**Hand-over after the visit to the hospital cleaning operator**

They clean wards for a group of hospitals, run their own machines and pay for every repair. They want a self-driving robot that disinfects an empty room twice: with UV-C lamps and with a dry fog of hydrogen peroxide or hypochlorous acid. We expect to sell 300 a year, as a middle-priced machine.

- **Size:** at most 550 mm wide, 600 mm deep and 1,550 mm high. It turns on the spot in a 700 mm gap between beds. Empty, at most 75 kg.
- **Work:** 15 litres of liquid (15 kg) on board and six hours of mixed duty on a charge. It recharges within eight hours at a dock, which is a separate project. At least 80 microwatts/cm² of UV-C at 1 m, and 1.5 litres of fog an hour.
- **Driving:** 0.8 m/s in corridors. Full, it climbs a 1:12 ramp on damp vinyl and stays there when the power fails. It crosses 8 mm door sills.
- **Safety:** the lamps go out when somebody comes in, even if the computer has hung. It stops for people and at the top of a stair. After an emergency stop, staff can push it away by hand. Empty, it should withstand a push of 15% of its weight from any side, 0.9 m up.
- **Surroundings:** it stands in its own fog and is wiped down daily. A leak inside must not reach the battery.
- **Repairs:** whatever wears in the fog system must come out from outside with hand tools, leaving the liquid store in the machine. They have had machines stripped to the frame for a pump.

Our shop cuts, folds and welds sheet, mills, turns, prints and forms plastics. Suppliers cover castings, forgings, mouldings, extrusions, rubber, springs, circuit boards and coatings.

## Design

**What the ward asks of the machine**

I allow 65 kg empty, so 80 kg or 785 N full. A 1:12 ramp pulls back with 785 × 0.083 = 65 N. On damp vinyl I count on a friction of 0.3. The fog needs a tank, an atomiser and a clear way to a high outlet; the lamps need an open view all round. These two compete for the top of the machine.

**Fog up the middle, light around it**

Heavy things go low: a 25.6 V, 50 Ah battery on a 6 mm steel chassis, then an 8 mm aluminium deck, the tank, the electronics and a mast. A fog outlet on the cabinet roof would be simpler, but it would blow past the lamps and wet them. Instead, a 63 mm PVC riser runs from the tank through the mast to a nozzle at 1,400 mm. Condensate runs straight back.

Three 18 W lamps stand round the mast at 120 degrees, so no direction is more than 60 degrees from one. Two more light the lower room from the cabinet's sides. For six hours, the 1,280 Wh pack allows an average of 213 W, and the robot already takes 210 W; a fourth mast lamp, 20 W with its ballast, would exceed that if it were lit for more than a sixth of the time. An extruded aluminium spine surrounds the riser, reflects the mast lamps' light and carries the head.

**Two wheels that keep their grip**

Drive wheels on the middle axle let the robot turn on the spot; four castors hold it upright. Geared motors would lie inboard of the wheels, where the 184 mm battery leaves only 21 mm to each hub. I choose 24 V hub motors in 165 mm wheels.

Fixed axles would hang in the air over a dip. A 100 mm trailing arm, pivoted at axle height, would gain or lose 50 N of wheel load at 5 N m. So each wheel rides in a milled slide on two upright 12 mm shafts, with 10 mm of travel each way. Its 6 N/mm spring is squeezed by 24 mm and gives 144 N; with about 41 N of the drive's own weight, each wheel presses with 185 N.

| Case, full robot | Needed | Available |
|---|---|---|
| Hold on 1:12 | 65 × 0.0825 / 2 = 2.7 N m a wheel | brake 5 N m |
| Start up 1:12 at 1 m/s² | 145 N, 6.0 N m a wheel | motor 5 N m rated, 12 peak |
| Grip on damp vinyl, mid travel | 65 N | 0.3 × 370 = 111 N |
| The same, both wheels fully down | 65 N | 0.3 × 250 = 75 N |

The second row exceeds the damp grip, so on ramps the computer starts the robot at 0.3 m/s², which takes 65 + 80 × 0.3 = 89 N. At 140 rpm the wheels could give 1.2 m/s; the drivers hold them to 0.8 m/s.

With half the full weight on one wheel, 392 N acts 38 mm from the slide's web. The hollow 42CrMo4 axle then sees 14.9 N m / 286 mm³ = 52 MPa at its flats. Two 6003 bearings carry each hub. A 6 mm roll bar links the slides, so that the drive wheels share a sideways push; a 7 mm bar, 1.85 times as stiff, would lift a wheel in a one-sided dip of 10 mm.

**A fog system that comes out by its back**

The tank is rotationally moulded polyethylene, which needs only a modest tool at 300 a year and withstands both liquids. A lid on top would lie under the electronics and round the riser. I put a 184 by 134 mm opening in the back, with its lower edge at 456 mm. The filler's lip is at 450 mm, level with 15 litres, so liquid cannot be poured up to the lid.

The lid carries basin, atomiser, pump, valve, baffle and blower. The mechanic removes the filler cap, six hatch screws, the filler neck, the lid's leads at the control board and ten nuts, then pulls everything out as one. Under the drain and the middle of the lid lies a tray, whose pipe leads a leak past the battery to the floor.

**Covers for 300 a year**

Skirt, shell, door and hatch are bent sheet steel. Bumper and collar are vacuum-formed ABS; the collar also has to let radar through. Injection tools of this size would not pay at 300 a year. Sheet edges are brushed by hand before bending, because the large blanks don't fit our tumbler.

**Stopping without the computer**

Four presence radars look through the collar. Their outputs, in series, hold a relay that feeds the lamp ballasts. A person, a broken lead or the robot's own driving opens it, so lamps burn only at standstill.

Two sensors under the deck watch the floor 800 mm ahead of the front castors. Through the safety relay they open the drivers' forward stop, as does the safety edge behind the bumper. Braking with 5 N m a wheel gives 121 N, or 1.5 m/s²: from 0.8 m/s the robot stops in 0.25 m, including 50 ms of delay, and in 0.27 m on damp vinyl.

The bumper is for contact only. At speed, the laser scanner, sonars and camera have to see a person first.

**Bought parts and cables**

Motors, brakes, linear bushings, castors, battery, computers, sensors, lamps, atomiser and pump are bought. Motor cables of 4.8 and 3.4 mm leave through the axle's 9 mm bore and hang in a loop that follows the slide. Trunking takes power past the tank on the right and most signals on the left. Pump, atomiser and valve leads pass glands in the lid.

**Building and reaching it**

Drives go over their shafts first, then posts, roll bar, castors and battery. Deck, tank, side frames, electrical panel and shell follow. The fog unit slides in at the back; top plate, collar, mast and skirt close the machine. The battery leaves at the rear once the skirt is off and its straps are unscrewed. A complete wheel slide comes out only with the deck lifted, and the deck's screws lie under tray and side frames, so the cabinet has to come apart first. That is the price of shafts held at both ends, and it stays open: the operator pays for every repair, and hasn't yet been asked whether a worn tyre may cost so much work.

**Check against the brief**

The model that follows still lacks stronger springs, a larger base, a larger battery, a safety-rated scanner, drop sensors that work without the computer, a gutter under the lid and seals at hatch and deck; all of these hold up its release.

- **Volume:** met; no large injection tool is needed for 300 a year.
- **Size:** met with the present base, at 496 × 532 × 1,400 mm over side lamps, front sonar and filler cap.
- **Turning in 700 mm:** met with the present base; the filler cap is farthest out, about 300 mm from the axis, so the circle is about 600 mm. The larger base must keep its corners well within 350 mm of the axis.
- **75 kg empty:** to be tested; estimated at 65 kg before the changes. The larger battery adds 2.5 kg, and a base grown by all that the brief leaves adds 0.12 m² of chassis and deck at 69 kg/m², or 8.3 kg. That makes 75.8 kg, without the heavier scanner and the longer skirt and bumper, so the base must grow only as far as the push asks.
- **15 litres:** met; up to the filler's lip, 282 × 272 × 201 mm make 15.4 litres. Corners and waist take less than 0.4, and the neck adds 0.2.
- **Six hours:** missed once the pack has aged. 1,280 Wh / 210 W = 6.1 hours, with a new pack run flat and no reserve for ageing; at 80% it lasts 4.9 hours. To last when aged to 80%, it must grow to 6 × 210 / 0.8 = 1,575 Wh, about 2.5 kg more, and be charged at 10 A. At the same width and height it is 69 mm longer, for which the larger base must make room.
- **Recharge in eight hours:** to be tested; 50 Ah / 8 A = 6.3 hours, plus the slower end of the charge. The larger pack takes 61.5 Ah / 10 A = 6.2 hours, plus the same.
- **UV-C and fog:** to be tested. I estimate 90 microwatts/cm² at 1 m and 2 litres an hour.
- **0.8 m/s:** met, at 93 rpm.
- **Ramp:** missed in climbing with both wheels fully down. At the assumed friction of 0.3, the damp grip with both wheels fully down is 75 N against 65 N, which holds the robot; below 0.26 it would slide. In climbing, the castors' rolling drag comes on top of the 65 N: at 2% of the 535 N that they then carry it is 11 N, which makes 76 N. At 75 kg empty the pull itself grows to 90 × 9.81 × 0.083 = 73 N. Stronger springs must raise the grip; how far has to be worked out, as they lighten the castors.
- **8 mm sills:** to be tested. Lifting the front castors takes about 208 N × 8 mm = 1.7 J, and the robot carries 26 J at 0.8 m/s. From standstill against the sill it needs about 224 N, twice the damp grip, so it must roll up to it.
- **Push of 15%:** missed. That is 96 N at 0.9 m; I estimate 77 N from the side and 56 N from the front, with the castors swung the wrong way. The castors must stand farther out on a larger base, for which the brief leaves 114 mm of width and 126 mm of depth, as side lamps and filler cap overhang the present one; how far has to be worked out. The floor sensors must move forward with them.
- **Lamps out for people:** to be tested; the chain works without the computer.
- **Stopping for people:** to be tested with the computer running, and missed if it hangs, as only the bumper is left then. A safety-rated scanner, larger and dearer, must open the forward stop itself; where it fits in the larger base has to be worked out. Its field must shrink as the robot slows, or the robot could not turn between beds.
- **Stairs:** to be tested going forward, where 0.27 m is needed on the level and 0.8 m seen. Backing has only downward-looking sensors, so it is held to 0.1 m/s. The computer reads them, so backing and turning are missed if it hangs; they must stop the drivers through a safety relay. Down a damp 1:12 ramp, 111 − 65 = 46 N would need 1.3 m from the motors' 1.2 m/s, so the drivers are limited to 0.8 m/s, which needs 0.6 m. At 75 kg empty, 111 − 73 = 38 N would need 0.8 m even then, so the computer keeps to 0.4 m/s down ramps, which needs 0.2 m.
- **Pushing by hand after a stop:** to be tested; the brakes should be off while somebody holds the key at "push". With a flat battery they stay on until it has been charged for some minutes through the socket at the back. Whether that will do is a question for the operator, still to be put.
- **Fog and wiping:** missed at the hatch, whose edge lets fog in, and at the deck, through which it rises from the open base; the rest is to be tested. Roof, lamps and door are sealed. Fog would still enter by the 2 mm speaker holes in the sides and the 28 mm drain hole at the back, so a polyester film covers the speaker holes from inside and a rubber plug closes the drain hole. Foam tape must close the hatch's edge. It holds the hatch off the shell, so stops at the screws and a thicker intake seal for the blower have to be worked out with it. The deck's two cable grommets have 38 mm bores that the cables don't fill, and the tray's pipe has one of 12 mm; foam must close the grommets round the cables, and a duckbill valve the pipe's lower end. Between the deck's rim and the shell runs a slit of 0.8 mm, which needs a seal too.
- **Leaks:** missed at the lid's ends. The lid is 228 mm wide and the tray's tongue below it 140 mm, so a drip there would land by the deck's cable grommets, over the battery; a gutter under the lid must lead it to the tray. The rest is to be tested, with tray and pipe in place.
- **Fog repairs from outside:** met for all that the lid carries, and the tank stays in. The lower float switch and the drain hose sit about 30 mm below the hatch's opening; reaching them with hand tools is to be tested.
- **Middle price:** not costed; the parts, with the changes above, have to be priced before release.

design.py (build123d, millimetres) builds the pieces and their assembly, and ends with product, the parts list, where each made piece names the folder of its shop programs. Its other words: bodies: what moves as one, the first standing still; joins: how the copies of a body hold; joints: a tree, each at 0 in the pose drawn; stops: copies that meet at the end of a range; loops: pins that close a linkage; rolls: how it runs on the floor; springs: their two ends; cables: drawn only; order: each copy with the way it comes from, and how far; show: about six seconds of the product at work; along: threaded on before the wire is fixed; bends: pressed aside as the other moves; carries: the load of its use; yearly: how many are made in a year; spec: the ratings, loads, sizes and flows of such a product; drives: what moves each axis; tools: tool points with their payload. Part 1 of 5:

FILE: design.py
"""UV-C and mist disinfection robot. The front faces -y; heights are measured from the floor."""
import functools
import math
from collections import Counter

from build123d import *


# Plan of base and cabinet: an octagon with round corners
HALF_WIDTH, HALF_DEPTH, CORNER, CORNER_R = 218, 225, 105, 70
SHEET, DOOR_T = 1.2, 2  # skirt and shell, and the door
FOLD_R = 1.5  # inner radius in sheet up to 1.5 thick
EDGE_BREAK = 0.25  # brushed onto the cut edges of covers and reflectors, which are too large to tumble

# Base
SKIRT_Z, SEAM_Y = 58, -86
BUMPER_TOP, BUMPER_R, GAP_Y = 209, 10, -132
BUMPER_LEAD, BUMPER_TRAVEL, BUMPER_RISE = 12, 8, 4  # it stands ahead of shell and badge by more than it gives, and has room to tilt under the deck
BOBBIN, BOBBIN_AT, BOBBIN_THREADS = (10, 15), (56, 22), (10, 6)  # it floats on four rubber mounts, each with a stud and a tapped hole
BUMPER_WALL, WALL_TOLERANCE = 2.5, 0.4  # a formed wall runs thick by up to this
BUMPER_DRAFT = 1  # degrees
SONAR_Z, SONAR_D, SONAR_THREAD = 153, 30, 22
SONAR_RING = 1.2  # a rubber ring of 1.5, squeezed, keeps the wall from ringing
SCANNER_Y, SCANNER_D = -165, 54
SCANNER_WAY, SCANNER_WAY_Y = 66, SCANNER_Y - 3  # the bumper gives without touching the scanner
CHASSIS_Z, CHASSIS_T = 63, 6
CHASSIS_TOP = CHASSIS_Z + CHASSIS_T
DECK_TOP, DECK_T = 242, 8
DECK_Z = DECK_TOP - DECK_T
DECK_INSET, DECK_BREAK = 2, 0.5  # its rim lies open in the scanner gap, and is chamfered
POST_X, POST_Y, POST_D, POST_THREAD = 140, 105, 20, 24
POST_LENGTH = DECK_Z - CHASSIS_TOP
TRUNK_X, TRUNK_Y, GROMMET_HOLE = 100, 185, 44  # power climbs on the right, signals on the left
BATTERY, BATTERY_Y = (184, 300, 125), 38
STRAP_YS, STRAP_T, STRAP_SCREW_X = (-50, 60), 1.5, 104  # the straps' feet pass between the hubs
PAD_T, PAD_GAP = 3, 2  # foam pads under the straps and over the lamps, free and squeezed
STRAP_H = BATTERY[2] + PAD_GAP
BRACKET_T, BRACKET_HALF, BRACKET_SCREW_X = 4, 75, 90  # scanner bracket
BRACKET_FRONT, BRACKET_WIDTH, SCANNER_FLANGE = -45, 78, 6.5
CHASSIS_INSET, STRIP_INSET, STRIP_Y, STRIP_H = 3.5, 13.5, -140, 8  # the bump strip lies on the chassis's front edge, 1 behind the bumper's rim
DROP_X, DROP_YS, DROP_THREAD = 124, (195, -186), 12  # drop sensors look down outside the castors, for turning and backing
EDGE_X, EDGE_Y, EDGE_DIP, EDGE_SPLAY = 100, -175, 17, 6  # edge sensors look out of the scanner gap at the floor, 800 ahead of the front castors
EDGE_WAY, EDGE_NOTCH = 22, (64, 10)  # the deck's hole for their plugs, and the bumper's notch that passes them
CONTACT_Z, CONTACT_X, BLOCK, BLOCK_SCREW_X = 110, 25, (130, 40, 8), 56  # charging contacts

# Wheels
WHEEL_X, WHEEL_R, TYRE_WIDTH = 142, 82.5, 45
CASTOR_X, CASTOR_Y, CASTOR_R, CASTOR_WIDTH = 100, 145, 25, 16
REAR_CASTOR_X = 130  # as far out as the chassis allows
CASTOR_TRAIL, CASTOR_PITCH, CASTOR_PLATE_T = 20, 46, 3
RIM_R, RIM_HALF, FLANGE_R, FLANGE_T = 70, 17, 73, 4  # hub
MAGNET_R, STATOR_R, CARRIER_R, COVER_SCREW_R = 60, 53.5, 30, 65  # motor
BEARING_BORE, BEARING_D, BEARING_WIDTH = 17, 35, 10  # 6003
JOURNAL = BEARING_BORE - 0.01  # g5, ground: the inner rings stand still, and slide on
BEARING_SEAT = BEARING_D - 0.02  # N7: the outer rings turn
INNER_BEARING_Z, AXLE_SHOULDER = -25, 11  # along the axle, outward from the wheel's middle
WAVE_GAP, WAVE_H = 0.6, 0.8  # a wave washer takes up the bearings' play
OUTER_BEARING_Z = AXLE_SHOULDER + WAVE_GAP
SEAL_Z = OUTER_BEARING_Z + BEARING_WIDTH + 1
CARRIER_Z, CARRIER_SEAT, CARRIER_PRESS, KEY = -3, 20, 0.05, (4, 4, 10)
AXLE_END, AXLE_FLATS, AXLE_BORE = 55.5, 12, 9
CABLE_SLOT, CABLE_SLOT_Z = (13, 9), 4.1  # the motor's cables go into the axle's bore here
MOTOR_LEADS = ((4.8, 1.8), (3.4, -2.5))  # phases (3 x 1.5 mm2, PTFE) and sensors (7 x 0.08, screened): diameter, and height in the bore
LEAD_GAP, LEAD_RISE = 68, 16  # the chassis is open under the axle's end, and the cables climb from there, so that they hang free with the wheel fully down
BRAKE_D, BRAKE_Z, BRAKE_BACK = 84, 22, 38  # springs apply it when its current fails
BRAKE_SCREW_R, BRAKE_PLUG_R, BRAKE_PLUG_WAY = 38, 23, 16
DISC_D, DISC_Z, DISC_T, DISC_SQUARE = 68, 24, 4, 36  # its disc floats on a square of the hub cover

# Suspension: each wheel slides on two upright rods, so that neither driving nor braking changes its load
SLIDE_X, SLIDE_Z, SLIDE, TRAVEL = 182, 83, (26, 196, 55), 10  # it travels so far each way
SLIDE_TOP = SLIDE_Z + SLIDE[2]
WEB = SLIDE_X + SLIDE[0] / 2 - WHEEL_X - BRAKE_BACK  # what the brake's recess leaves; it takes the axle's flats
ROD_D, ROD_Y, ROD_THREAD = 12, 76, 16
BUSHING, BUSHING_FLANGE, BUSHING_PITCH = (21, 57), (27, 42, 6), 32  # LMH12L
BUSHING_BORE, SLIDE_THREAD = 21.5, 8.5  # the bushings find their places on the rods before their screws are tightened
CAP_T, CAP_SCREW_Y, CAP_THREAD = 12, 17, 17
SPRING_WIRE, SPRING_D, SPRING_COILS, SPRING_FITTED, SPRING_FREE = 3.2, 30, 9, 80, 104  # 6 N/mm; with the drive's own weight, 185 N under each wheel
SEAT_T, SPIGOT_D, SPIGOT_H = 4, 21, 5
BUFFER_D, BUFFER_H = 16, 6
REBOUND_D, REBOUND_T = 28, SLIDE_Z - TRAVEL - CHASSIS_TOP
SPRING_TOP = SLIDE_TOP + SEAT_T + SPRING_FITTED
BUMP_Z = SLIDE_TOP + SEAT_T + SPIGOT_H + TRAVEL + BUFFER_H
ROLL_D, ROLL_Y, ROLL_Z, ROLL_BEND = 6, -103, 48, 16  # the roll bar shares a push from the side between the slides, and twists enough to leave both wheels on an uneven floor
ROLL_BLOCK_X, ROLL_BLOCK, ROLL_CAP_H, ROLL_SCREW_Y = 159, (12, 30), 9, 9.5
LINK_Y, LINK_EYE, LINK_LENGTH = -52, (18, 24, 10), 47  # the eye's bore, diameter and width

# Cabinet
SHELL_FRONT, SHELL_TOP, SHELL_RAMP_Y = 720, 842, -200
COLLAR_TOP, COLLAR_R, COLLAR_DRAFT = 895, 14, 3
COLLAR_WALL, COLLAR_LAP, COLLAR_INSET = 2.8, 10, 3  # its rim tucks into the shell
COLLAR_SEAL = (8, 3)  # foam tape between the two
SLOPE_Z, SLOPE_TILT = 752, 35
SCREEN_WINDOW, SCREEN_UP = (176, 122), 90
SCREEN_CASE, VESA, SCREEN_FOAM, SCREEN_GAP = (204, 146, 26), 75, 5, 3.2
SLOT, SLOT_Z = (54, 13), 460
BADGE_D, BADGE_Z, BADGE_T = 76, 361, 3
SPEAKER_Z, SPEAKER_HOLE, SPEAKER_PITCH = 787, 2, 5
SPEAKER_FILM = (48, 0.2)  # keeps the fog out of the speaker holes
SHELL_SEAM_X, TAB_IN, TAB_PITCH = -60, 14, 36
DOOR_Z, DOOR_HEIGHT, DOOR_LAP, DOOR_EDGE = 736, 158, 8, 5  # rear door, hinged below; its edges lie past the middle of the rear corners
HINGE_OUT, HINGE_PITCH, HINGE_HOLES, DOOR_SWITCH_X = 9, 120, (18, 12), 55
DOOR_SWING = 135  # to the stops on its torque hinges
DOOR_SEAL, DOOR_GAP = (6, 3), 2  # foam tape round the opening, and what the shut door squeezes it to
DOOR_SILL, DOOR_HEAD = DOOR_Z - DOOR_HEIGHT / 2 + DOOR_LAP, DOOR_Z + DOOR_HEIGHT / 2 - DOOR_LAP
HATCH_Z, HATCH_HEIGHT, HATCH_LAP = 459, 326, 8  # covers the tank's lid, the filler's socket and the upper float
HATCH_EDGE, HATCH_SCREW, HATCH_WAY = 8, 19, 30  # from the middle of the rear corners: its edge, its screws, the opening
FRAME_X, FRAME_HALF, FRAME_T, FRAME_FLANGE = 165, 115, 1.5, 27  # side frames
FRAME_SCREW_X, FRAME_FOOT_Y, FRAME_TOP_Y, FRAME_WAY = 180, 92, 60, (80, 645)
FRAME_NOTCH = (72, 848)  # the front detectors look out here
LEAD_X, LEAD_ZS, LEAD_THREAD = 178.5, (780, 800), 10  # the mast lamps' leads plug in behind the door
TRUNKING, TRUNKING_AT = (16, 40, 270), (88, 320)  # leads the cables past the tank
BALLAST_ZS, BALLAST_PITCH = (592, 428), 41  # two above and one below, all behind the side lamp's window
COMPUTER_AT = (55, 760)
PANEL_Y, PANEL_Z, PANEL_HEIGHT, PANEL_SCREWS = 50, 765, 220, (36, 85)  # electrical panel
PLATE_T, PLATE_BEND, PLATE_HALF, PLATE_BACK, PLATE_CORNER = 5, 6.5, 192, 185, 88  # top plate
PLATE_WING = (110, -114, 48)  # beside the screen: inner edge, front edge, corner
PLATE_TOP = COLLAR_TOP - COLLAR_WALL
PLATE_Z = PLATE_TOP - PLATE_T
SWITCH_X, SWITCH_Y, SWITCH_HOLE = 75, 140, 22.5  # stop button and key switch, IEC 60947-5-1
SWITCH_WAY = 50  # they sit in the collar, and their contact blocks pass the top plate

# Lamps
LAMP_D, LAMP_SEAT, SOCKET_D, SOCKET_H = 26, 8, 20, 14
LAMP_PIN_D, LAMP_PIN_PITCH = 2.35, (6.35, 7.92)  # G10q
LAMP_GROOVE = (28.3, 2, 4.15)  # an O-ring 26 x 1.5 keeps the socket dry: diameter, and from and to below the holder's mouth
SIDE_LAMP_X, SIDE_LAMP_Z, SIDE_LAMP_LIT = 229, 516, 248
BAR, BAR_SPAN, BAR_SCREW_Y = (104, 16, 2.5), 404, 47
WINDOW, WINDOW_PLAY, WINDOW_FOAM, WINDOW_GAP = (84, 394), 0.5, 1.5, 1  # reflector and lamp come out of it as one; its gasket, free and squeezed
TROUGH_X, TROUGH_ANGLE, REFLECTOR_T = 213, 45, 1.5
BULLET_D, BULLET_LENGTH = 38, 58
BULLET_ROOM, BULLET_CABLE, BULLET_WAY, BULLET_SCREW = (16, 37), 33, 8, 25  # under the socket its lead has room to bend into the cross hole
MAST_LAMP_R, MAST_LAMP_Z, MAST_LAMP_LENGTH = 66, 940, 246
HOLDER_D, CAP_D, CAP_H, CAP_SEAT = 30, 32, 17, 8  # the caps are screwed to the spine, the holders stand 1 clear of it
LAMP_ANGLES = (-90, 30, 150)

# Mast and head
FOOT_D, FOOT_T, FOOT_SCREW_R, MAST_WAY = 182, 8, 79, 142
FOOT_GROOVE = (67.1, 2, 5.2)  # an O-ring 63 x 2.5 round the riser
ROOF_GROOVE = (167.4, 174.2, 1.9)  # in its underside, for an O-ring 168 x 2.5 round screws and opening
SEAL_WASHER = 1.5  # bonded sealing washers
MAST_Z, MAST_TOP, MAST_D, MAST_WALL = COLLAR_TOP + FOOT_T, 1240, 127, 3
MAST_SLOT, MAST_SLOT_TOP = 36, 1208
FLUTE_R, PORT_R, PORT_ANGLES, SPINE_PLAY = 24, 48, (90, 210, 330), 0.6  # spine, and its play a side in the tube
WIRE_R, WIRE_ANGLE, WIRE_HOLE = 46, 120, 10  # way of the LED lead
HEAD_D, HEAD_RIM, HEAD_RIM_TOP, DOME_D, DOME_TOP, SPUN_T = 222, 1294, 1312, 208, 1374, 1.5
HEAD_PLAY = 1  # between the two spun rims
LENS_D, LENS_TOP, TOP = 116, 1395, 1400
LENS_GASKET, LENS_GAP, LENS_GROOVE = 1.5, 1.25, (61.2, 12, 14.65)  # flat ring under it, free and squeezed; O-ring 58 x 2 in its bore
SLEEVE_T, SLEEVE_NECK, NOZZLE_THREAD, NOZZLE_RELIEF, NOZZLE_JETS = 6, 58, 52, 4, (6, 12, 13.5)
SLEEVE_Z = DOME_TOP - SPUN_T - SLEEVE_T
SLEEVE_TOP = LENS_TOP - SLEEVE_Z - 2  # the nozzle squeezes an O-ring of 2.5 on it
LED_SCREW_R = 44

# Mist system
TRAY, TRAY_TONGUE, TRAY_WALL, TRAY_H, TRAY_DRAFT = (158, 148), (70, 218), 2.6, 20, 8  # half sizes; the tongue lies under lid and drain
TRAY_PIPE, TRAY_PIPE_AT, TRAY_PIPE_LENGTH, TRAY_PIPE_TILT = (16, 2), (-140, 131), 188, 10  # leads a leak past battery and castor to the floor
TANK, TANK_R, TANK_EDGE, TANK_WALL = (290, 280, 390), 30, 12, 4  # 15 litres stand 200 deep, below the opening
TANK_Z = DECK_TOP + TRAY_WALL
TANK_TOP = TANK_Z + TANK[2]
WAIST, RIB_X = 5, 62
BAND, BAND_Z, BAND_SCREW_X, BAND_PITCH = (25, 3), 414, 179, 13  # two bands hold the tank by its waist
OPENING, OPENING_Z = (184, 134, 12), 523  # in the tank's back: the lid comes out of it with basin, atomiser, pump and valve
TANK_RIM, TANK_RIM_T, REBATE = 22, 15, 8
GASKET_T, GASKET_GAP, LID_T, LID_THREAD = 6, 4, 15, 10  # closed-cell EPDM foam in the rebate; the lid lands on the rim
LID_Y = TANK[1] / 2 + TANK_RIM_T
LID_STUD, LID_STUD_IN = 35, 12
FILLER_AT, FILLER_TILT, FILLER_D, FILLER_BORE, FILLER_THREAD = (-46, 340), 45, 50, 40, 42  # low in the tank's back
FILLER_MOUTH = 176  # along its axis: the lip is level with 15 litres, so the tank takes no more, and the neck shows the level
FILLER_SOCKET_D, FILLER_SEAT, FILLER_SOCKET_END = 65, 34, 62
FILLER_GROOVE = (53.1, 41, 44.2)  # for an O-ring 49 x 2.5
NECK_SPIGOT, NECK_PLAY, NECK_SCREW_Z, NECK_DIMPLE = 49, 0.4, 55, (5.2, 2.5)  # a screw's tip keeps the neck in its socket; it is drawn out to let the lid pass
NECK_FLOAT, NECK_GRIP = 4, 0.3  # the neck's play in the hatch, and how far it stretches its seal
DRAIN_Y, DRAIN_Z, DRAIN_WAY, DRAIN_T = 206, 276, 28, 2  # the coupling stands in the tray, behind a hole in the shell
DIP_GAP = 1.6  # the drain siphons down to this above the floor
BASIN, BASIN_Y, BASIN_Z, BASIN_WALL, BASIN_FLANGE = (160, 125, 65), 66, 494, 2.5, 6  # 84 of free height over the water for the fountains
SHELF, SHELF_T = (48, 99, 40), 3  # the basin's bracket
ATOMISER_Y, FITTING_Y, FITTING_X, OVERFLOW_H = 15, -32, 45, 50
AIR_AT, AIR_HOLE, GLAND_XS = (-22, 53), (54, 20), (34, 55, 76)  # on the lid
INTAKE_FOAM, INTAKE_GAP, INTAKE_D = 10, 7, 62  # the blower breathes through a filter in the hatch, sealed off from the cabinet
FILTER, FILTER_PITCH, FILTER_MAT = (84, 6), 71.5, (76, 4)  # as for an 80 mm fan
FLOAT_X, FLOAT_ZS, FLOAT_THREAD, FLOAT_BOSS, FLOAT_LENGTH = 42, (274, 350), 16, (30, 24, 12), 52
RISER_D, RISER_WALL, RISER_SEAT, RISER_BORE = 63, 3, 6, 64
RISER_GROOVE = (67.1, 14, 17.2)  # for an O-ring 63 x 2.5
RISER_LENGTH, RISER_LEAD = 716, 3  # ends 6 above the socket's floor and 10 below its O-ring, with a lead-in of 20 degrees

# Boards: size, and each plug's place on them
BOARD_T, STANDOFF = 1.6, 10
CONTROL, CONTROL_AT, CONTROL_PROP = (170, 100), (-68, 712), -26  # a third pair of screws bears the push on plugs and fuses
CONTROL_PLUGS = {"supply": (-68, 33), "guard": (-51, 33), "right lamps": (-34, 33), "left lamps": (-18, 33), "pump": (-2, 33), "atomiser": (14, 33), "valve": (30, 33), "blower": (46, 33), "ring": (62, 33),
                 "floats": (45, -40), "sonars": (5, -40), "computer": (28, -40)}
FUSE_BOARD, FUSE_BOARD_AT = (130, 100), (89, 712)
FUSE_BOARD_PLUGS = {"battery": (-48, 22), "contactor": (-6, 36), "converter": (-48, -34), "relay": (-26, -34), "loads": (-2, -34), "left drive": (22, -34), "right drive": (46, -34)}
RING_BOARD = (100, 64)

# Bought cases: length, width, height, and the screw through the ear at each end
CASES = {"Driver": (118, 75, 33, 4), "Computer": (130, 104, 45, 4), "Router": (130, 70, 28, 4), "Ballast": (140, 40, 22, 4), "Converter": (70, 60, 32, 4),
         "Safety relay": (70, 36, 70, 4), "Lamp relay": (70, 36, 70, 4), "Contactor": (50, 44, 48, 4), "Main fuse": (48, 24, 26, 4), "Detector": (22, 24, 9, 3), "Door switch": (24, 12, 9, 3),
         "Edge sensor": (36, 26, 9, 3)}
EAR, PLUG_H = 10, 6
BEND = 3.2  # radius of a cable's bends, in diameters

# ISO metric fasteners
PITCH = {3: 0.5, 4: 0.7, 5: 0.8, 6: 1, 8: 1.25}
CLEAR = {3: 3.4, 4: 4.5, 5: 5.5, 6: 6.6, 8: 9}
HEADS = {"ISO4762": {3: (5.5, 3, 2.5), 4: (7, 4, 3), 5: (8.5, 5, 4), 6: (10, 6, 5), 8: (13, 8, 6)},
         "ISO7380": {3: (5.7, 1.65, 2), 4: (7.6, 2.2, 2.5), 5: (9.5, 2.75, 3), 6: (10.5, 3.3, 4), 8: (14, 4.4, 5)},
         "ISO10642": {3: (6.72, 1.86, 2), 4: (8.96, 2.48, 2.5), 5: (11.2, 3.1, 3), 6: (13.44, 3.72, 4), 8: (17.92, 4.96, 5)}}
CLINCH = {3: (6.3, 1.5, 4.2), 4: (7.9, 2, 5.4), 5: (8.7, 2, 6.4), 6: (11, 4, 8.7)}
CLINCH_HOLE = {m: sizes[2] for m, sizes in CLINCH.items()}

LOW, HIGH = (Align.CENTER, Align.CENTER, Align.MIN), (Align.CENTER, Align.CENTER, Align.MAX)
X, Y, Z = Vector(1, 0, 0), Vector(0, 1, 0), Vector(0, 0, 1)
FLIP = Rot(180, 0, 0)
SIDES = (1, -1)


# ---------------------------------------------------------------- sketches and places
def tan(degrees):
    return math.tan(math.radians(degrees))


def polar(r, degrees):
    return r * math.cos(math.radians(degrees)), r * math.sin(math.radians(degrees))


def facing(point, way, across=None):
    """A place whose z points this way; on an upright face its y points up."""
    way = Vector(way).normalized()
    return Plane(point, x_dir=across or (X if abs(way.Z) > 0.99 else Z.cross(way)), z_dir=way).location


def grid(dx, dy, z=0):
    return [Pos(i * dx, j * dy, z) for i in SIDES for j in SIDES]


def ring(r, angles, z=0):
    return [Pos(*polar(r, a), z) for a in angles]


def outline(plane, *corners):
    """A closed sketch through corners (u, v) or (u, v, fillet radius)."""
    points = [c[:2] for c in corners]
    turn = sum(a[0] * b[1] - b[0] * a[1] for a, b in zip(points, points[1:] + points[:1]))
    with BuildSketch(plane) as sketch:
        Polygon(*(points if turn > 0 else points[::-1]), align=None)
        for u, v, r in (c for c in corners if len(c) > 2):
            fillet(sketch.vertices().sort_by_distance((u, v, 0))[0], r)
    return sketch.sketch


def half_section(*corners):
    """Half the section of a round piece, as (radius, z)."""
    return outline(Plane.XZ, *corners)


def bent(plane, t, r, *points):
    """The section of a bent strip: one face runs through points, the metal lies t to its left. Inner radius r, or a point's third number."""
    ways = [(Vector(*b[:2]) - Vector(*a[:2])).normalized() for a, b in zip(points, points[1:])]
    near, far = [], []
    for point, before, after in zip(points, ways[:1] + ways, ways + ways[-1:]):
        left = Z.cross(before + after) * (t / (1 + before.dot(after)))
        turn, inner = before.cross(after).Z, point[2] if len(point) > 2 else r
        near.append((*point[:2], *([inner + t * (turn > 0)] if abs(turn) > 1e-6 else [])))
        far.append((point[0] + left.X, point[1] + left.Y, *([inner + t * (turn < 0)] if abs(turn) > 1e-6 else [])))
    return outline(plane, *near, *far[::-1])


def plan(z, inset=0):
    """The octagon, set in by inset."""
    w, d, c, r = HALF_WIDTH - inset, HALF_DEPTH - inset, CORNER - inset * (2 - math.sqrt(2)), CORNER_R - inset
    return outline(Plane.XY.offset(z), (w - c, -d, r), (w, c - d, r), (w, d - c, r), (w - c, d, r), (c - w, d, r), (-w, d - c, r), (-w, c - d, r), (c - w, -d, r))


def rounded(z, width, depth, r):
    with BuildSketch(Plane.XY.offset(z)) as sketch:
        RectangleRounded(width, depth, r)
    return sketch.sketch


def tapped(places, m, depth):
    """Blind tapped holes; the drill runs three pitches further."""
    with Locations(*places):
        Cylinder(m / 2, depth, align=HIGH, mode=Mode.SUBTRACT)
        Cylinder((m - PITCH[m]) / 2, depth + 3 * PITCH[m], align=HIGH, mode=Mode.SUBTRACT)


def countersunk(places, m, depth):
    """Holes for ISO 10642 screws."""
    with Locations(*places):
        Cylinder(CLEAR[m] / 2, depth, align=HIGH, mode=Mode.SUBTRACT)
        Cone(0, 1.12 * m, 1.12 * m, align=HIGH, mode=Mode.SUBTRACT)


def through(places, d, reach=6):
    """Holes through a wall that lies within reach of their places."""
    with Locations(*places):
        Hole(d / 2, reach)


def cut_edges(sheet):
    """Where the broad faces of a sheet end; a cut face is no wider than the door is thick."""
    edges = Counter(edge for face in sheet.faces() if 2 * face.area > DOOR_T * face.outer_wire().length for edge in face.edges())
    return [edge for edge, faces in edges.items() if faces == 1]


def break_edges(edges, size):
    """With a size of 0 they stay as the laser leaves them."""
    if size:
        chamfer(edges, size)


def each(places, offsets):
    return [a * b for a in places for b in offsets]


def ears(name):
    """The tops of a case's two screw holes."""
    return [Pos(s * (CASES[name][0] + EAR) / 2, 0, 2) for s in SIDES]


def board_holes(size):
    x, y = (side / 2 - 6 for side in size)
    return grid(x, y) + [Pos(CONTROL_PROP, s * y, 0) for s in SIDES if size == CONTROL]


# The flats of the octagon, at floor height: x along the flat, y up, z outward
FRONT, REAR = facing((0, -HALF_DEPTH, 0), -Y), facing((0, HALF_DEPTH, 0), Y)
FLANKS = [facing((s * HALF_WIDTH, 0, 0), s * X) for s in SIDES]
CORNERS = [facing((i * (HALF_WIDTH - CORNER / 2), j * (HALF_DEPTH - CORNER / 2), 0), (i, j, 0)) for j in (-1, 1) for i in SIDES]
REAR_RIGHT, REAR_LEFT = CORNERS[2:]
BOTH = [Location(), Rot(0, 0, 180)]
SLOPE = facing((0, -HALF_DEPTH, SLOPE_Z), (0, *polar(1, 180 - SLOPE_TILT)))
RAMP_END_Y = SHELL_RAMP_Y + (SHELL_TOP - SHELL_FRONT) * tan(SLOPE_TILT)

# Base
POSTS = grid(POST_X, POST_Y)
CASTORS = [Pos(s * x, y, 0) for x, y in ((CASTOR_X, -CASTOR_Y), (REAR_CASTOR_X, CASTOR_Y)) for s in SIDES]
CASTOR_HOLES = each(CASTORS, grid(CASTOR_PITCH / 2, CASTOR_PITCH / 2))
WHEELS = [facing((s * WHEEL_X, 0, WHEEL_R), s * X) for s in SIDES]
SLIDES = each(BOTH, [Pos(SLIDE_X, 0, 0)])
ROD_SEATS = [Pos(0, s * ROD_Y, 0) for s in SIDES]
RODS = each(SLIDES, ROD_SEATS)
LINKS = [Pos(s * SLIDE_X, LINK_Y, ROLL_Z) for s in SIDES]
ROLL_BLOCKS, ROLL_HOLES = [Pos(s * ROLL_BLOCK_X, ROLL_Y, ROLL_Z) for s in SIDES], [Pos(0, s * ROLL_SCREW_Y, 0) for s in SIDES]
STRAP_HOLES = [Pos(s * STRAP_SCREW_X, 0, 0) for s in SIDES]
BRACKET_HOLES = each([Pos(0, BRACKET_FRONT + 17, 0)], grid(BRACKET_SCREW_X, 10))
NOSE = Pos(0, -BUMPER_LEAD, 0)
BUMPER_HOLES = each([Pos(0, SCANNER_Y, BUMPER_TOP)], grid(*BOBBIN_AT))
SCANNER_HOLES = grid(26, 24)
SKIRT_HOLES = [wall * Pos(u, CHASSIS_Z, -12) * Rot(-90, 0, 0) for wall in (*FLANKS, REAR) for u in (-45, 45)]
SONARS = [NOSE * wall * Pos(0, SKIRT_Z, 0) * Rot(-BUMPER_DRAFT, 0, 0) * Pos(0, SONAR_Z - SKIRT_Z, 0) for wall in (FRONT, *CORNERS[:2])] + [REAR * Pos(0, SONAR_Z + 12, 0)]
CHARGE_BLOCK, CHARGE_SOCKET = REAR * Pos(0, CONTACT_Z, 0), REAR * Pos(-55, SONAR_Z + 12, 0)
BLOCK_HOLES = [Pos(s * BLOCK_SCREW_X, 0, 0) for s in SIDES]
DRIVERS = [facing((s * 50, 10, DECK_Z), -Z, s * Y) for s in SIDES]
MAIN_FUSE = Pos(165, 135, CHASSIS_TOP) * Rot(0, 0, -45)
DROPS = [Pos(s * DROP_X, y, CHASSIS_TOP) for s in SIDES for y in DROP_YS]
EDGES = [facing((s * EDGE_X, EDGE_Y, DECK_Z), -Z) * Rot(0, 0, -s * EDGE_SPLAY) for s in SIDES]
TRAY_DRAIN = Pos(*TRAY_PIPE_AT, DECK_TOP)
TRAY_OUTFALL = Pos(TRAY_PIPE_AT[0] - (DECK_TOP - CHASSIS_TOP) * tan(TRAY_PIPE_TILT), TRAY_PIPE_AT[1])
TRUNKS = [Pos(s * TRUNK_X, TRUNK_Y, DECK_TOP) for s in SIDES]

# Cabinet
TAB_HOLES = [wall * Pos(s * TAB_PITCH / 2, DECK_TOP, -TAB_IN) * Rot(-90, 0, 0) for wall in CORNERS for s in SIDES]
FRAME_FEET = [Pos(FRAME_SCREW_X, s * FRAME_FOOT_Y, DECK_TOP) for s in SIDES]
FRAME_TOPS = [Pos(FRAME_SCREW_X, s * FRAME_TOP_Y, PLATE_Z) for s in SIDES]
FRAME_WAYS = [facing((FRAME_X + FRAME_T, s * FRAME_WAY[0], FRAME_WAY[1]), X) for s in SIDES]
BALLAST_SEATS = [facing((FRAME_X + FRAME_T, k * BALLAST_PITCH / 2, BALLAST_ZS[k == 0]), X, Z) for k in (-1, 0, 1)]
COMPUTER_SEATS = [facing((FRAME_X, s * COMPUTER_AT[0], COMPUTER_AT[1]), -X, Z) for s in SIDES]
PANEL_HOLES = [facing((FRAME_X + FRAME_T, s * PANEL_SCREWS[0], PANEL_Z + k * PANEL_SCREWS[1]), X) for s in SIDES for k in SIDES]
PANEL = facing((0, PANEL_Y + FRAME_T, 0), Y)
ON_PANEL = {name: PANEL * Pos(x, z) * Rot(0, 0, 90) for name, x, z in (("Safety relay", 108, 818), ("Lamp relay", 146, 818), ("Converter", 0, 818), ("Contactor", -115, 812))}
PANEL_WAYS = [PANEL * Pos(s * 62, 805) for s in SIDES]
CONTROL_SEAT, FUSE_BOARD_SEAT = (PANEL * Pos(-x, z) for x, z in (CONTROL_AT, FUSE_BOARD_AT))
BOARD_SEATS = each([CONTROL_SEAT], board_holes(CONTROL)) + each([FUSE_BOARD_SEAT], board_holes(FUSE_BOARD))
SCREEN = SLOPE * Pos(0, SCREEN_UP, -COLLAR_WALL - SCREEN_GAP)
SCREEN_BACK = SCREEN * Pos(0, 0, -SCREEN_CASE[2])
SCREEN_FOLD_Y = SCREEN_BACK.position.Y + (PLATE_TOP - SCREEN_BACK.position.Z) * tan(SLOPE_TILT)
PLATE_FRONT = SCREEN_FOLD_Y + (PLATE_BEND + PLATE_T) * tan((90 - SLOPE_TILT) / 2)
PLATE_TABS = [facing((s * (PLATE_HALF - corner / 2), y - j * corner / 2, PLATE_TOP), (s, j, 0)) * Pos(0, 0, PLATE_BEND + PLATE_T)
              for j, y, corner in ((-1, *PLATE_WING[1:]), (1, PLATE_BACK, PLATE_CORNER)) for s in SIDES]
DETECTORS = [tab * Pos(0, -26, 0) for tab in PLATE_TABS]
SWITCHES = [Pos(s * SWITCH_X, SWITCH_Y, COLLAR_TOP) for s in (-1, 1)]
FOOT_HOLES = ring(FOOT_SCREW_R, range(0, 360, 60))
CAMERA = FRONT * Pos(0, SLOT_Z, -SHEET) * FLIP
SPEAKERS = [wall * Pos(0, SPEAKER_Z, -SHEET) * FLIP for wall in FLANKS]
DOOR_SWITCH = REAR * Pos(-DOOR_SWITCH_X, DOOR_HEAD + 9, -SHEET) * FLIP
CAMERA_EARS, SPEAKER_EARS = [Pos(s * 39, 0, 2) for s in SIDES], [Pos(s * 34, 0, 2) for s in SIDES]
STUD_TOPS = each([CAMERA], CAMERA_EARS) + each(SPEAKERS, SPEAKER_EARS) + each([DOOR_SWITCH], ears("Door switch"))
HINGES = [facing((s * HINGE_PITCH / 2, HALF_DEPTH, DOOR_SILL - DOOR_LAP - 2), Y, -Z) for s in SIDES]
HINGE_SHELL_HOLES, HINGE_DOOR_HOLES = ([Pos(side * HINGE_HOLES[0], s * HINGE_HOLES[1], 0) for s in SIDES] for side in SIDES)
LOCK = facing((0, HALF_DEPTH + DOOR_GAP + DOOR_T, DOOR_HEAD - 19), Y, -Z)
HATCH_HOLES = [wall * Pos(s * HATCH_SCREW, HATCH_Z + k * (HATCH_HEIGHT / 2 - 20), 0) for wall, s in zip((REAR_RIGHT, REAR_LEFT), SIDES) for k in (1, 0, -1)]
BAND_HOLES = [facing((s * BAND_SCREW_X, FRAME_HALF, BAND_Z + k * BAND_PITCH / 2), Y) for s in SIDES for k in SIDES]
LEAD_SEATS = [facing((s * LEAD_X, FRAME_HALF, z), Y) for s in SIDES for z in LEAD_ZS]
DRAIN = facing((0, DRAIN_Y, DRAIN_Z), Y)
DRAIN_BRACKET, DRAIN_HOLES = Pos(0, DRAIN_Y, TANK_Z), [Pos(s * 16, -16, 0) for s in SIDES]
TROUGHS = [side * facing((TROUGH_X, 0, SIDE_LAMP_Z), X) for side in BOTH]
BAR_LAP = (BAR_SPAN - WINDOW[1]) / 2 + WINDOW_PLAY
BARS = each(BOTH, [Pos(0, BAR_SPAN / 2 - BAR_LAP, 0)])
BAR_HOLES = [Pos(s * BAR_SCREW_Y, (BAR_LAP - BAR[1]) / 2, 0) for s in SIDES]
WINDOW_HOLES = each([wall * Pos(0, SIDE_LAMP_Z) for wall in FLANKS], each(BARS, BAR_HOLES))
BULLET_OUT = SIDE_LAMP_X - TROUGH_X
BULLETS = [facing((0, s * SIDE_LAMP_LIT / 2, BULLET_OUT), s * Y, Z) for s in (-1, 1)]
MAST_LAMPS = [Rot(0, 0, a) * Pos(MAST_LAMP_R, 0, 0) for a in LAMP_ANGLES]
CAP_Z = MAST_LAMP_Z + MAST_LAMP_LENGTH + PAD_GAP - CAP_SEAT
CAP_SCREW_Z = (CAP_H + CAP_SEAT) / 2
WIRE_WAY = Pos(*polar(WIRE_R, WIRE_ANGLE), 0)

# Mist system
LID = facing((0, LID_Y, OPENING_Z), Y)
LID_STUDS = [Pos(x, s * (OPENING[1] + TANK_RIM + REBATE) / 2) for x in (-70, 0, 70) for s in SIDES] + grid((OPENING[0] + TANK_RIM + REBATE) / 2, 36)
TANK_BACK = facing((0, TANK[1] / 2, 0), Y)
NECK = Pos(FILLER_AT[0], 0, FILLER_AT[1]) * TANK_BACK * Rot(-FILLER_TILT, 0, 0)
FILLER = NECK * Pos(0, 0, FILLER_MOUTH)
NECK_SCREW = facing((0, 0, NECK_SCREW_Z), -Y)
FLOATS = [Pos(FLOAT_X, 0, z) * TANK_BACK for z in FLOAT_ZS]
AIR = Pos(*AIR_AT) * Rot(0, 0, 180)
BAFFLE_HOLES = [Pos(46, s * 6, 0) for s in SIDES]
SHELF_AT = Pos(0, LID_Y, BASIN_Z - SHELF_T)
SHELF_HOLES = [facing((s * 14, 0, SHELF[2] - 10), -Y) for s in SIDES]
BASIN_AT = Pos(0, BASIN_Y, BASIN_Z)
ATOMISER_HOLES = [Pos(s * 16, ATOMISER_Y, 0) for s in SIDES]
VALVE, PUMP, OVERFLOW = (BASIN_AT * Pos(k * FITTING_X, FITTING_Y) for k in (-1, 0, 1))
BLOWER_HALF, BLOWER_EYE, BLOWER_EARS = 16.5, Pos(18, 58, 0), [Pos(-34, 32, 0), Pos(66, 92, 0)]
DUCT_DEPTH, DUCT_HALF = HALF_DEPTH - INTAKE_GAP - BLOWER_HALF - LID_Y - LID_T, AIR_HOLE[1] / 2 + 4
BLOWER = LID * AIR * Pos(0, DUCT_HALF, LID_T + DUCT_DEPTH)
DUCT_HOLES = [Pos(s * 38, -DUCT_HALF, -DUCT_DEPTH) for s in SIDES]
INTAKE = BLOWER * BLOWER_EYE * Pos(0, 0, BLOWER_HALF + INTAKE_GAP)
FILTER_HOLES = grid(FILTER_PITCH / 2, FILTER_PITCH / 2)


def neck_at(y):
    """Where the filler neck passes an upright wall."""
    root = NECK.position
    return facing((root.X, y, root.Z + (y - root.Y) * tan(FILLER_TILT)), Y)


def slanted(d):
    """Length and width of the neck's section there."""
    return round(d / math.cos(math.radians(FILLER_TILT))), d


# ---------------------------------------------------------------- base
def make_chassis():
    with BuildPart() as chassis:
        extrude(plan(CHASSIS_Z, CHASSIS_INSET), CHASSIS_T)
        split(bisect_by=Plane((0, STRIP_Y + 1, 0), z_dir=Y))
        extrude(NOSE * plan(CHASSIS_Z, STRIP_INSET), CHASSIS_T)
        for s in SIDES:
            half = [(WHEEL_X - 32, -30, 5), (WHEEL_X - 26, -36, 5), (WHEEL_X - 26, -87, 8), (WHEEL_X + 26, -87, 8), (WHEEL_X + 26, REBOUND_D / 2 - ROD_Y, 5), (SLIDE_X + 17, REBOUND_D / 2 - ROD_Y, 5)]
            window = half + [(x, -y, r) for x, y, r in half[::-1]]
            extrude(outline(Plane.XY, *[(s * x, y, r) for x, y, r in window]), CHASSIS_TOP, mode=Mode.SUBTRACT)
        with Locations(*each(FLANKS, [Pos(0, CHASSIS_Z)])):
            Box(LEAD_GAP, 4 * CHASSIS_T, 2 * (HALF_WIDTH - SLIDE_X), mode=Mode.SUBTRACT)
        fillet(chassis.edges(Select.LAST).filter_by(Axis.Z), 5)
        for diameter, places in (*CHASSIS_TAPS.items(), *CHASSIS_HOLES.items(), (DROP_THREAD, DROPS)):
            through(places, diameter, CHASSIS_TOP)
        countersunk(CHASSIS_SINKS, 6, CHASSIS_T)
    return chassis.part


# Straps and scanner bracket are screwed from below: the battery slides out at the back, the bumper with its sensors at the front
CHASSIS_TAPS = {6: CASTOR_HOLES, 4: SKIRT_HOLES + each([MAIN_FUSE], ears("Main fuse")) + each(ROLL_BLOCKS, ROLL_HOLES)}
CHASSIS_SINKS = each(RODS, [Pos(0, 0, CHASSIS_Z) * FLIP])
CHASSIS_HOLES = {TRAY_PIPE[0] + 6: [TRAY_OUTFALL], CLEAR[8]: POSTS, CLEAR[5]: each([Pos(0, y, 0) for y in STRAP_YS], STRAP_HOLES), CLEAR[4]: each([Pos(0, SCANNER_Y, 0)], BRACKET_HOLES)}


def pillar(d, m, thread):
    """Stands between chassis and deck, tapped at both ends."""
    r = d / 2
    with BuildPart() as post:
        revolve(half_section((0, 0), (r - 0.5, 0), (r, 0.5), (r, POST_LENGTH - 0.5), (r - 0.5, POST_LENGTH), (0, POST_LENGTH)), Axis.Z)
        tapped([FLIP, Pos(0, 0, POST_LENGTH)], m, thread)
    return post.part


def make_post():
    return pillar(POST_D, 8, POST_THREAD)


def make_guide_rod():
    return pillar(ROD_D, 6, ROD_THREAD)


DECK_TAPS = {6: each(BOTH, FRAME_FEET), 4: each([DRAIN_BRACKET], DRAIN_HOLES) + each(DRIVERS, ears("Driver")), 3: each(EDGES, ears("Edge sensor"))}
DECK_SINKS = {8: each(POSTS, [Pos(0, 0, DECK_TOP)]), 6: each(SLIDES + RODS, [Pos(0, 0, DECK_TOP)]), 4: each(TAB_HOLES, [Pos(0, 0, -DECK_T) * FLIP])}


def make_deck(edge_break=DECK_BREAK):
    with BuildPart() as deck:
        extrude(plan(DECK_Z, DECK_INSET), DECK_T)
        break_edges(deck.edges().filter_by(Plane.XY), edge_break)
        through(TRUNKS, GROMMET_HOLE, DECK_T)
        through([TRAY_DRAIN], TRAY_PIPE[0] + 8, DECK_T)
        through(EDGES, EDGE_WAY, DECK_T)
        for m, places in DECK_TAPS.items():
            through(places, m, DECK_TOP)
        for m, places in DECK_SINKS.items():
            countersunk(places, m, DECK_T)
    return deck.part


def make_strap():
    x, h, end = BATTERY[0] / 2 + 0.5, STRAP_H, STRAP_SCREW_X + 7
    with BuildPart() as strap:
        extrude(bent(Plane.XZ, STRAP_T, FOLD_R, (-end, 0), (-x, 0), (-x, h), (x, h), (x, 0), (end, 0)), 15, both=True)
        through(STRAP_HOLES, CLINCH_HOLE[5])
    return strap.part


BRACKET_H = BUMPER_TOP - BUMPER_WALL - WALL_TOLERANCE - BOBBIN[1] - BRACKET_T - CHASSIS_TOP


def make_scanner_bracket():
    x, end = BRACKET_HALF - BRACKET_T, BRACKET_SCREW_X + 8
    with BuildPart() as bracket:
        extrude(bent(Plane.XZ.offset(-BRACKET_FRONT), BRACKET_T, BRACKET_T, (-end, 0), (-x, 0), (-x, BRACKET_H), (x, BRACKET_H), (x, 0), (end, 0)), BRACKET_WIDTH, dir=Y)
        through(BRACKET_HOLES, 4)
        through([Pos(0, 0, BRACKET_H)], SCANNER_D + 2)
        through(each([Pos(0, 0, BRACKET_H)], SCANNER_HOLES), 3)
        through(grid(*BOBBIN_AT, BRACKET_H), 4)
    return bracket.part


@functools.cache
def bumper_form(inset):
    """The bumper's outside (inset 0) or its mould, whole: a low front, and the back of the scanner gap."""
    low, lean = SKIRT_Z - 5, tan(BUMPER_DRAFT)
    with BuildPart() as back:
        extrude(NOSE * plan(low, inset - 5 * lean), DECK_TOP - low, taper=BUMPER_DRAFT)
        split(bisect_by=Plane((0, GAP_Y + inset, BUMPER_TOP), z_dir=(0, 1, -tan(3))))
        fillet([e for e in back.faces().sort_by(Axis.Y)[0].edges() if e.bounding_box().size.Z > 50], BUMPER_R - inset)
    with BuildPart() as form:
        extrude(NOSE * plan(low, inset - 5 * lean), BUMPER_TOP - inset - low, taper=BUMPER_DRAFT)
        fillet(form.edges().group_by(Axis.Z)[-1], BUMPER_R - inset)
        add(back.part)
    return form.part


def make_bumper():
    with BuildPart() as bumper:
        add(bumper_form(0))
        add(bumper_form(BUMPER_WALL), mode=Mode.SUBTRACT)
        y, z = GAP_Y + BUMPER_WALL, BUMPER_TOP - BUMPER_WALL  # the sheet rounds off behind the step
        extrude(outline(Plane.YZ, (y - 5, z - 1), (y + 1, z - 1), (y + 1, z + 5), (y + 0.2, z + 5), (y, z, BUMPER_WALL), (y - 5, z)), HALF_WIDTH - 2 * BUMPER_R, both=True, mode=Mode.SUBTRACT)
        with Locations((0, SEAM_Y - BUMPER_TRAVEL, SKIRT_Z)):
            Box(3 * HALF_WIDTH, HALF_DEPTH, DECK_Z - BUMPER_RISE - SKIRT_Z, align=(Align.CENTER, Align.MAX, Align.MIN), mode=Mode.INTERSECT)
        with Locations(*[(s * EDGE_X, GAP_Y, DECK_Z) for s in SIDES]):
            Box(EDGE_NOTCH[0], 20, EDGE_NOTCH[1], align=HIGH, mode=Mode.SUBTRACT)
        through([Pos(0, SCANNER_WAY_Y, BUMPER_TOP)], SCANNER_WAY)
        through(BUMPER_HOLES, CLEAR[4])
        through(SONARS[:3], SONAR_THREAD + 0.5)
    return bumper.part


def fold_in(wall, z, width, leg):
    """A tab, cut free at the lower edge of a flat and folded inward with its underside at z."""
    rise = SHEET + FOLD_R
    with Locations(wall * Pos(0, z + rise, 0)):
        Box(width, 30, 10, align=(Align.CENTER, Align.MAX, Align.CENTER), mode=Mode.SUBTRACT)
    with Locations(*[wall * Pos(s * (width + 1.5) / 2, z + rise + 1, 0) for s in SIDES]):
        Box(1.5, 30, 10, align=(Align.CENTER, Align.MAX, Align.CENTER), mode=Mode.SUBTRACT)
    extrude(bent(Plane(wall * Rot(0, 90, 0)), SHEET, FOLD_R, (0, z + rise + 1), (0, z), (leg, z)), width / 2, both=True)


def make_skirt(edge_break=EDGE_BREAK):
    with BuildPart() as skirt:
        extrude(plan(SKIRT_Z), DECK_TOP - 0.5 - SKIRT_Z)
        extrude(plan(0, SHEET), DECK_TOP, mode=Mode.SUBTRACT)
        split(bisect_by=Plane((0, SEAM_Y, 0), z_dir=Y))
        for wall in (*FLANKS, REAR):
            fold_in(wall, CHASSIS_Z - SHEET, 130, 19)
        break_edges(cut_edges(skirt), edge_break)
        through(SKIRT_HOLES, CLEAR[4])
        through(SONARS[3:], SONAR_THREAD + 0.5)
        through([CHARGE_SOCKET], 16.2)
        through(each([CHARGE_BLOCK], BLOCK_HOLES), CLINCH_HOLE[4])
        extrude(Plane(CHARGE_BLOCK) * rounded(0, 2 * CONTACT_X + 26, 26, 10), 5, both=True, mode=Mode.SUBTRACT)
    return skirt.part


def make_charge_block():
    with BuildPart() as block:
        extrude(rounded(0, *BLOCK[:2], 8), BLOCK[2])
        through(BLOCK_HOLES, CLEAR[4], BLOCK[2])
        through([Pos(s * CONTACT_X, 0, 0) for s in SIDES], CLEAR[6], BLOCK[2])
    return block.part


def make_contact():  # M6 stem
    with BuildPart() as contact:
        revolve(half_section((0, 3), (11, 3), (12, 2), (12, 0), (3, 0), (3, -17.4), (2.4, -18), (0, -18)), Axis.Z)
    return contact.part


# ---------------------------------------------------------------- wheel and suspension: z points outward along the axle
HUB_FLOOR = INNER_BEARING_Z + BEARING_WIDTH
KEY_Z = (HUB_FLOOR + CARRIER_Z) / 2
SENSOR_HOLES = ring(18, (90, 210, 330), CARRIER_Z)
BRAKE_HOLES = ring(BRAKE_SCREW_R, (30, 90, 150))
SQUARE_Z = DISC_Z - 0.4

def make_axle():
    r, seat, low = JOURNAL / 2, (CARRIER_SEAT + CARRIER_PRESS) / 2, INNER_BEARING_Z
    with BuildPart() as axle:
        revolve(half_section((0, low), (r - 0.5, low), (r, low + 0.5), (r, HUB_FLOOR), (seat - 0.4, HUB_FLOOR), (seat, HUB_FLOOR + 0.4), (seat, CARRIER_Z), (11, CARRIER_Z), (11, AXLE_SHOULDER), (r, AXLE_SHOULDER),
                             (r, AXLE_END - 0.8), (r - 0.8, AXLE_END), (AXLE_BORE / 2, AXLE_END), (AXLE_BORE / 2, -1), (0, -1 - AXLE_BORE / 2 * tan(20))), Axis.Z)
        with Locations(*[side * Pos(0, AXLE_FLATS / 2, BRAKE_BACK + WEB / 2) for side in BOTH]):
            Box(20, 5, WEB + 0.2, align=(Align.CENTER, Align.MIN, Align.CENTER), mode=Mode.SUBTRACT)
        with BuildSketch(Plane(facing((0, 0, CABLE_SLOT_Z), X))):
            SlotOverall(*CABLE_SLOT, rotation=90)
        extrude(amount=12, mode=Mode.SUBTRACT)
        with BuildSketch(Plane(facing((2.5 - CARRIER_SEAT / 2, 0, KEY_Z), -X))):  # DIN 6885 key seat
            SlotOverall(KEY[2], KEY[0], rotation=90)
        extrude(amount=5, mode=Mode.SUBTRACT)
    return axle.part


def make_carrier():
    r, bore, low = CARRIER_R - 0.02, CARRIER_SEAT / 2, HUB_FLOOR + 1
    with BuildPart() as carrier:
        revolve(half_section((bore, low), (CARRIER_R + 2, low), (CARRIER_R + 2, -10), (r, -10), (r, 9.5), (r - 0.5, 10), (26, 10), (26, CARRIER_Z), (bore + 0.5, CARRIER_Z), (bore, CARRIER_Z - 0.5)), Axis.Z)
        Box(bore + 1.8, KEY[0], 40, align=(Align.MAX, Align.CENTER, Align.CENTER), mode=Mode.SUBTRACT)  # DIN 6885 keyway
        through(SENSOR_HOLES, 3, 12)
    return carrier.part


def make_hub():
    out, seat, pocket = -RIM_HALF - FLANGE_T, MAGNET_R + 0.03, BEARING_SEAT / 2
    with BuildPart() as hub:
        revolve(half_section((0, -29), (21, -29), (29, out), (FLANGE_R - 1, out), (FLANGE_R, out + 1), (FLANGE_R, -RIM_HALF), (RIM_R, -RIM_HALF), (RIM_R, RIM_HALF - 1), (RIM_R - 1, RIM_HALF),
                             (seat + 0.5, RIM_HALF), (seat, RIM_HALF - 0.5), (seat, -12), (seat - 3, -12), (seat - 3, HUB_FLOOR), (pocket + 0.5, HUB_FLOOR), (pocket, HUB_FLOOR - 0.5),
                             (pocket, INNER_BEARING_Z), (15, INNER_BEARING_Z), (15, INNER_BEARING_Z - 1), (0, INNER_BEARING_Z - 1)), Axis.Z)
        tapped(ring(COVER_SCREW_R, range(0, 360, 60), RIM_HALF), 4, 10)
    return hub.part


def make_hub_cover():
    out, pocket, low, floor = RIM_HALF + FLANGE_T, BEARING_SEAT / 2, OUTER_BEARING_Z, OUTER_BEARING_Z + BEARING_WIDTH
    with BuildPart() as cover:
        revolve(half_section((pocket + 0.5, low), (22, low), (22, 14.5), (MAGNET_R - 0.5, 14.5), (MAGNET_R, 15), (MAGNET_R, RIM_HALF), (FLANGE_R, RIM_HALF), (FLANGE_R, out - 1), (FLANGE_R - 1, out),
                             (22, out), (22, SEAL_Z + 4), (21, SEAL_Z + 5), (15.5, SEAL_Z + 5), (15, SEAL_Z + 4.5), (15, SEAL_Z), (13, SEAL_Z), (13, floor), (pocket, floor), (pocket, low + 0.5)), Axis.Z)
        with BuildSketch(Plane.XY.offset(SQUARE_Z)):
            Circle(DISC_SQUARE)
            Rectangle(DISC_SQUARE, DISC_SQUARE, mode=Mode.SUBTRACT)
        extrude(amount=2 * DISC_T, mode=Mode.SUBTRACT)
        through(ring(COVER_SCREW_R, range(0, 360, 60), out), CLEAR[4])
    return cover.part


CAP_HOLES = [Pos(0, s * CAP_SCREW_Y, 0) for s in SIDES]
BUSHING_HOLES = [Pos(0, s * BUSHING_PITCH / 2, 0) for s in SIDES]
ON_SLIDE, UNDER_SLIDE, ON_WEB = Pos(0, 0, SLIDE_TOP), Pos(0, 0, SLIDE_Z) * FLIP, facing((SLIDE[0] / 2, 0, WHEEL_R), X)
WEB_MIDDLE = Pos((SLIDE[0] - WEB) / 2, 0, 0)
LINK_HOLES = [Pos(0, s * LINK_Y, 0) * UNDER_SLIDE for s in SIDES]  # one for each side of the robot


def make_slide():
    """Carries axle and brake on two linear bushings."""
    with BuildPart() as slide:
        with Locations(ON_SLIDE):
            Box(*SLIDE, align=HIGH)
        with Locations(*each(ROD_SEATS, [ON_SLIDE])):
            CounterSinkHole(BUSHING_BORE / 2, BUSHING_BORE / 2 + 0.5, counter_sink_angle=90)
        with Locations(ON_WEB * Pos(0, 0, -WEB)):
            Cylinder(BRAKE_D / 2 + 1, SLIDE[0], align=HIGH, mode=Mode.SUBTRACT)
        with Locations((0, 0, WHEEL_R + AXLE_FLATS / 2)):
            Box(SLIDE[0], BEARING_BORE + 0.1, 20, align=HIGH, mode=Mode.SUBTRACT)
        through(each([ON_WEB], BRAKE_HOLES), CLEAR[4], WEB)
        through([ON_WEB * Pos(0, BRAKE_PLUG_R)], BRAKE_PLUG_WAY, WEB)
        tapped(each(CAP_HOLES, [WEB_MIDDLE * UNDER_SLIDE]), 6, CAP_THREAD)
        tapped(LINK_HOLES, 8, CAP_THREAD)
        tapped(each(ROD_SEATS, each(BUSHING_HOLES, [ON_SLIDE])), 4, SLIDE_THREAD)
        tapped([ON_SLIDE], 5, SLIDE_THREAD)
    return slide.part


def make_axle_cap():
    with BuildPart() as cap:
        extrude(rounded(0, WEB - 1, 2 * CAP_SCREW_Y + 20, 4), CAP_T)
        through(CAP_HOLES, CLEAR[6], CAP_T)
    return cap.part


ROLL_ARM = LINK_Y - ROLL_Y + 12


def make_roll_bar():
    with BuildPart() as bar:
        with BuildLine():
            FilletPolyline((SLIDE_X, ROLL_ARM), (SLIDE_X, 0), (-SLIDE_X, 0), (-SLIDE_X, ROLL_ARM), radius=ROLL_BEND)
        with BuildSketch(Plane(facing((SLIDE_X, ROLL_ARM, 0), Y))):
            Circle(ROLL_D / 2)
        sweep()
    return bar.part


def half_bearing(height):
    """Half of a split bearing of the roll bar."""
    with BuildPart() as block:
        Box(*ROLL_BLOCK, height, align=LOW)
        through([facing((0, 0, 0), X)], ROLL_D + 0.2, ROLL_BLOCK[0])
        through(ROLL_HOLES, CLEAR[4], height)
    return block.part


def make_roll_block():
    return half_bearing(CHASSIS_Z - ROLL_Z)


def make_roll_cap():
    return half_bearing(ROLL_CAP_H)


def make_spring():
    with BuildPart() as spring:
        Cylinder(SPRING_D / 2, SPRING_FITTED, align=LOW)
        Hole(SPRING_D / 2 - SPRING_WIRE)
    return spring.part


def make_spring_seat():
    r, top = SPIGOT_D / 2, SEAT_T + SPIGOT_H
    with BuildPart() as seat:
        revolve(half_section((0, 0), (SPRING_D / 2, 0), (SPRING_D / 2, SEAT_T), (r, SEAT_T), (r, top - 1), (r - 1, top), (0, top)), Axis.Z)
        countersunk([Pos(0, 0, top)], 5, top)
    return seat.part


def make_spring_post():  # guides the spring and carries the upper buffer
    r, head, shoulder, top = SPIGOT_D / 2, SPRING_D / 2, SPRING_TOP - BUMP_Z, DECK_Z - BUMP_Z
    with BuildPart() as post:
        revolve(half_section((0, 0), (r - 1, 0), (r, 1), (r, shoulder), (head, shoulder), (head, top - 0.5), (head - 0.5, top), (0, top)), Axis.Z)
        tapped([FLIP], 5, 8)
        tapped([Pos(0, 0, top)], 6, 15)
    return post.part


# ---------------------------------------------------------------- cabinet
def door_zone(edge, low):
    """The plan of what lies behind the lines that cross both rear corners at edge."""
    ends = [(wall * Pos(u, 0, w)).position for wall, u, w in ((REAR_RIGHT, edge, 90), (REAR_RIGHT, edge, -20), (REAR_LEFT, -edge, -20), (REAR_LEFT, -edge, 90))]
    return outline(Plane.XY.offset(low), *[(p.X, p.Y) for p in ends])


def sheet_corners(part, t, zs):
    """The edges across the sheet at the corners of door and hatch, or of their openings."""
    return [e for e in part.edges().filter_by(GeomType.LINE) if abs(e.length - t) < 0.01 and e.center().Y > 150 and abs(e.center().X) > 130 and any(abs(e.center().Z - z) < 0.01 for z in zs)]


GRILLE = [Pos(SPEAKER_PITCH * (i + j / 2), SPEAKER_PITCH * j * math.sqrt(3) / 2, 0) for i in range(-4, 5) for j in range(-4, 5) if abs(i + j) < 5]


@functools.cache
def shell_drop():
    """What lies above the shell's upper edge where it drops round the screen."""
    with BuildPart() as drop:
        with Locations((0, RAMP_END_Y + 20, SHELL_FRONT)):
            Box(3 * HALF_WIDTH, HALF_DEPTH, 200, align=(Align.CENTER, Align.MAX, Align.MIN))
        for s in SIDES:
            start = Vector(s * (HALF_WIDTH - CORNER + HALF_DEPTH + SHELL_RAMP_Y), SHELL_RAMP_Y, SHELL_FRONT)
            end = Vector(s * (HALF_WIDTH - 3.5), RAMP_END_Y, SHELL_TOP)
            split(bisect_by=Plane(start, z_dir=Vector(*polar(1, -90 + s * 55)).cross(end - start) * s))
    return drop.part
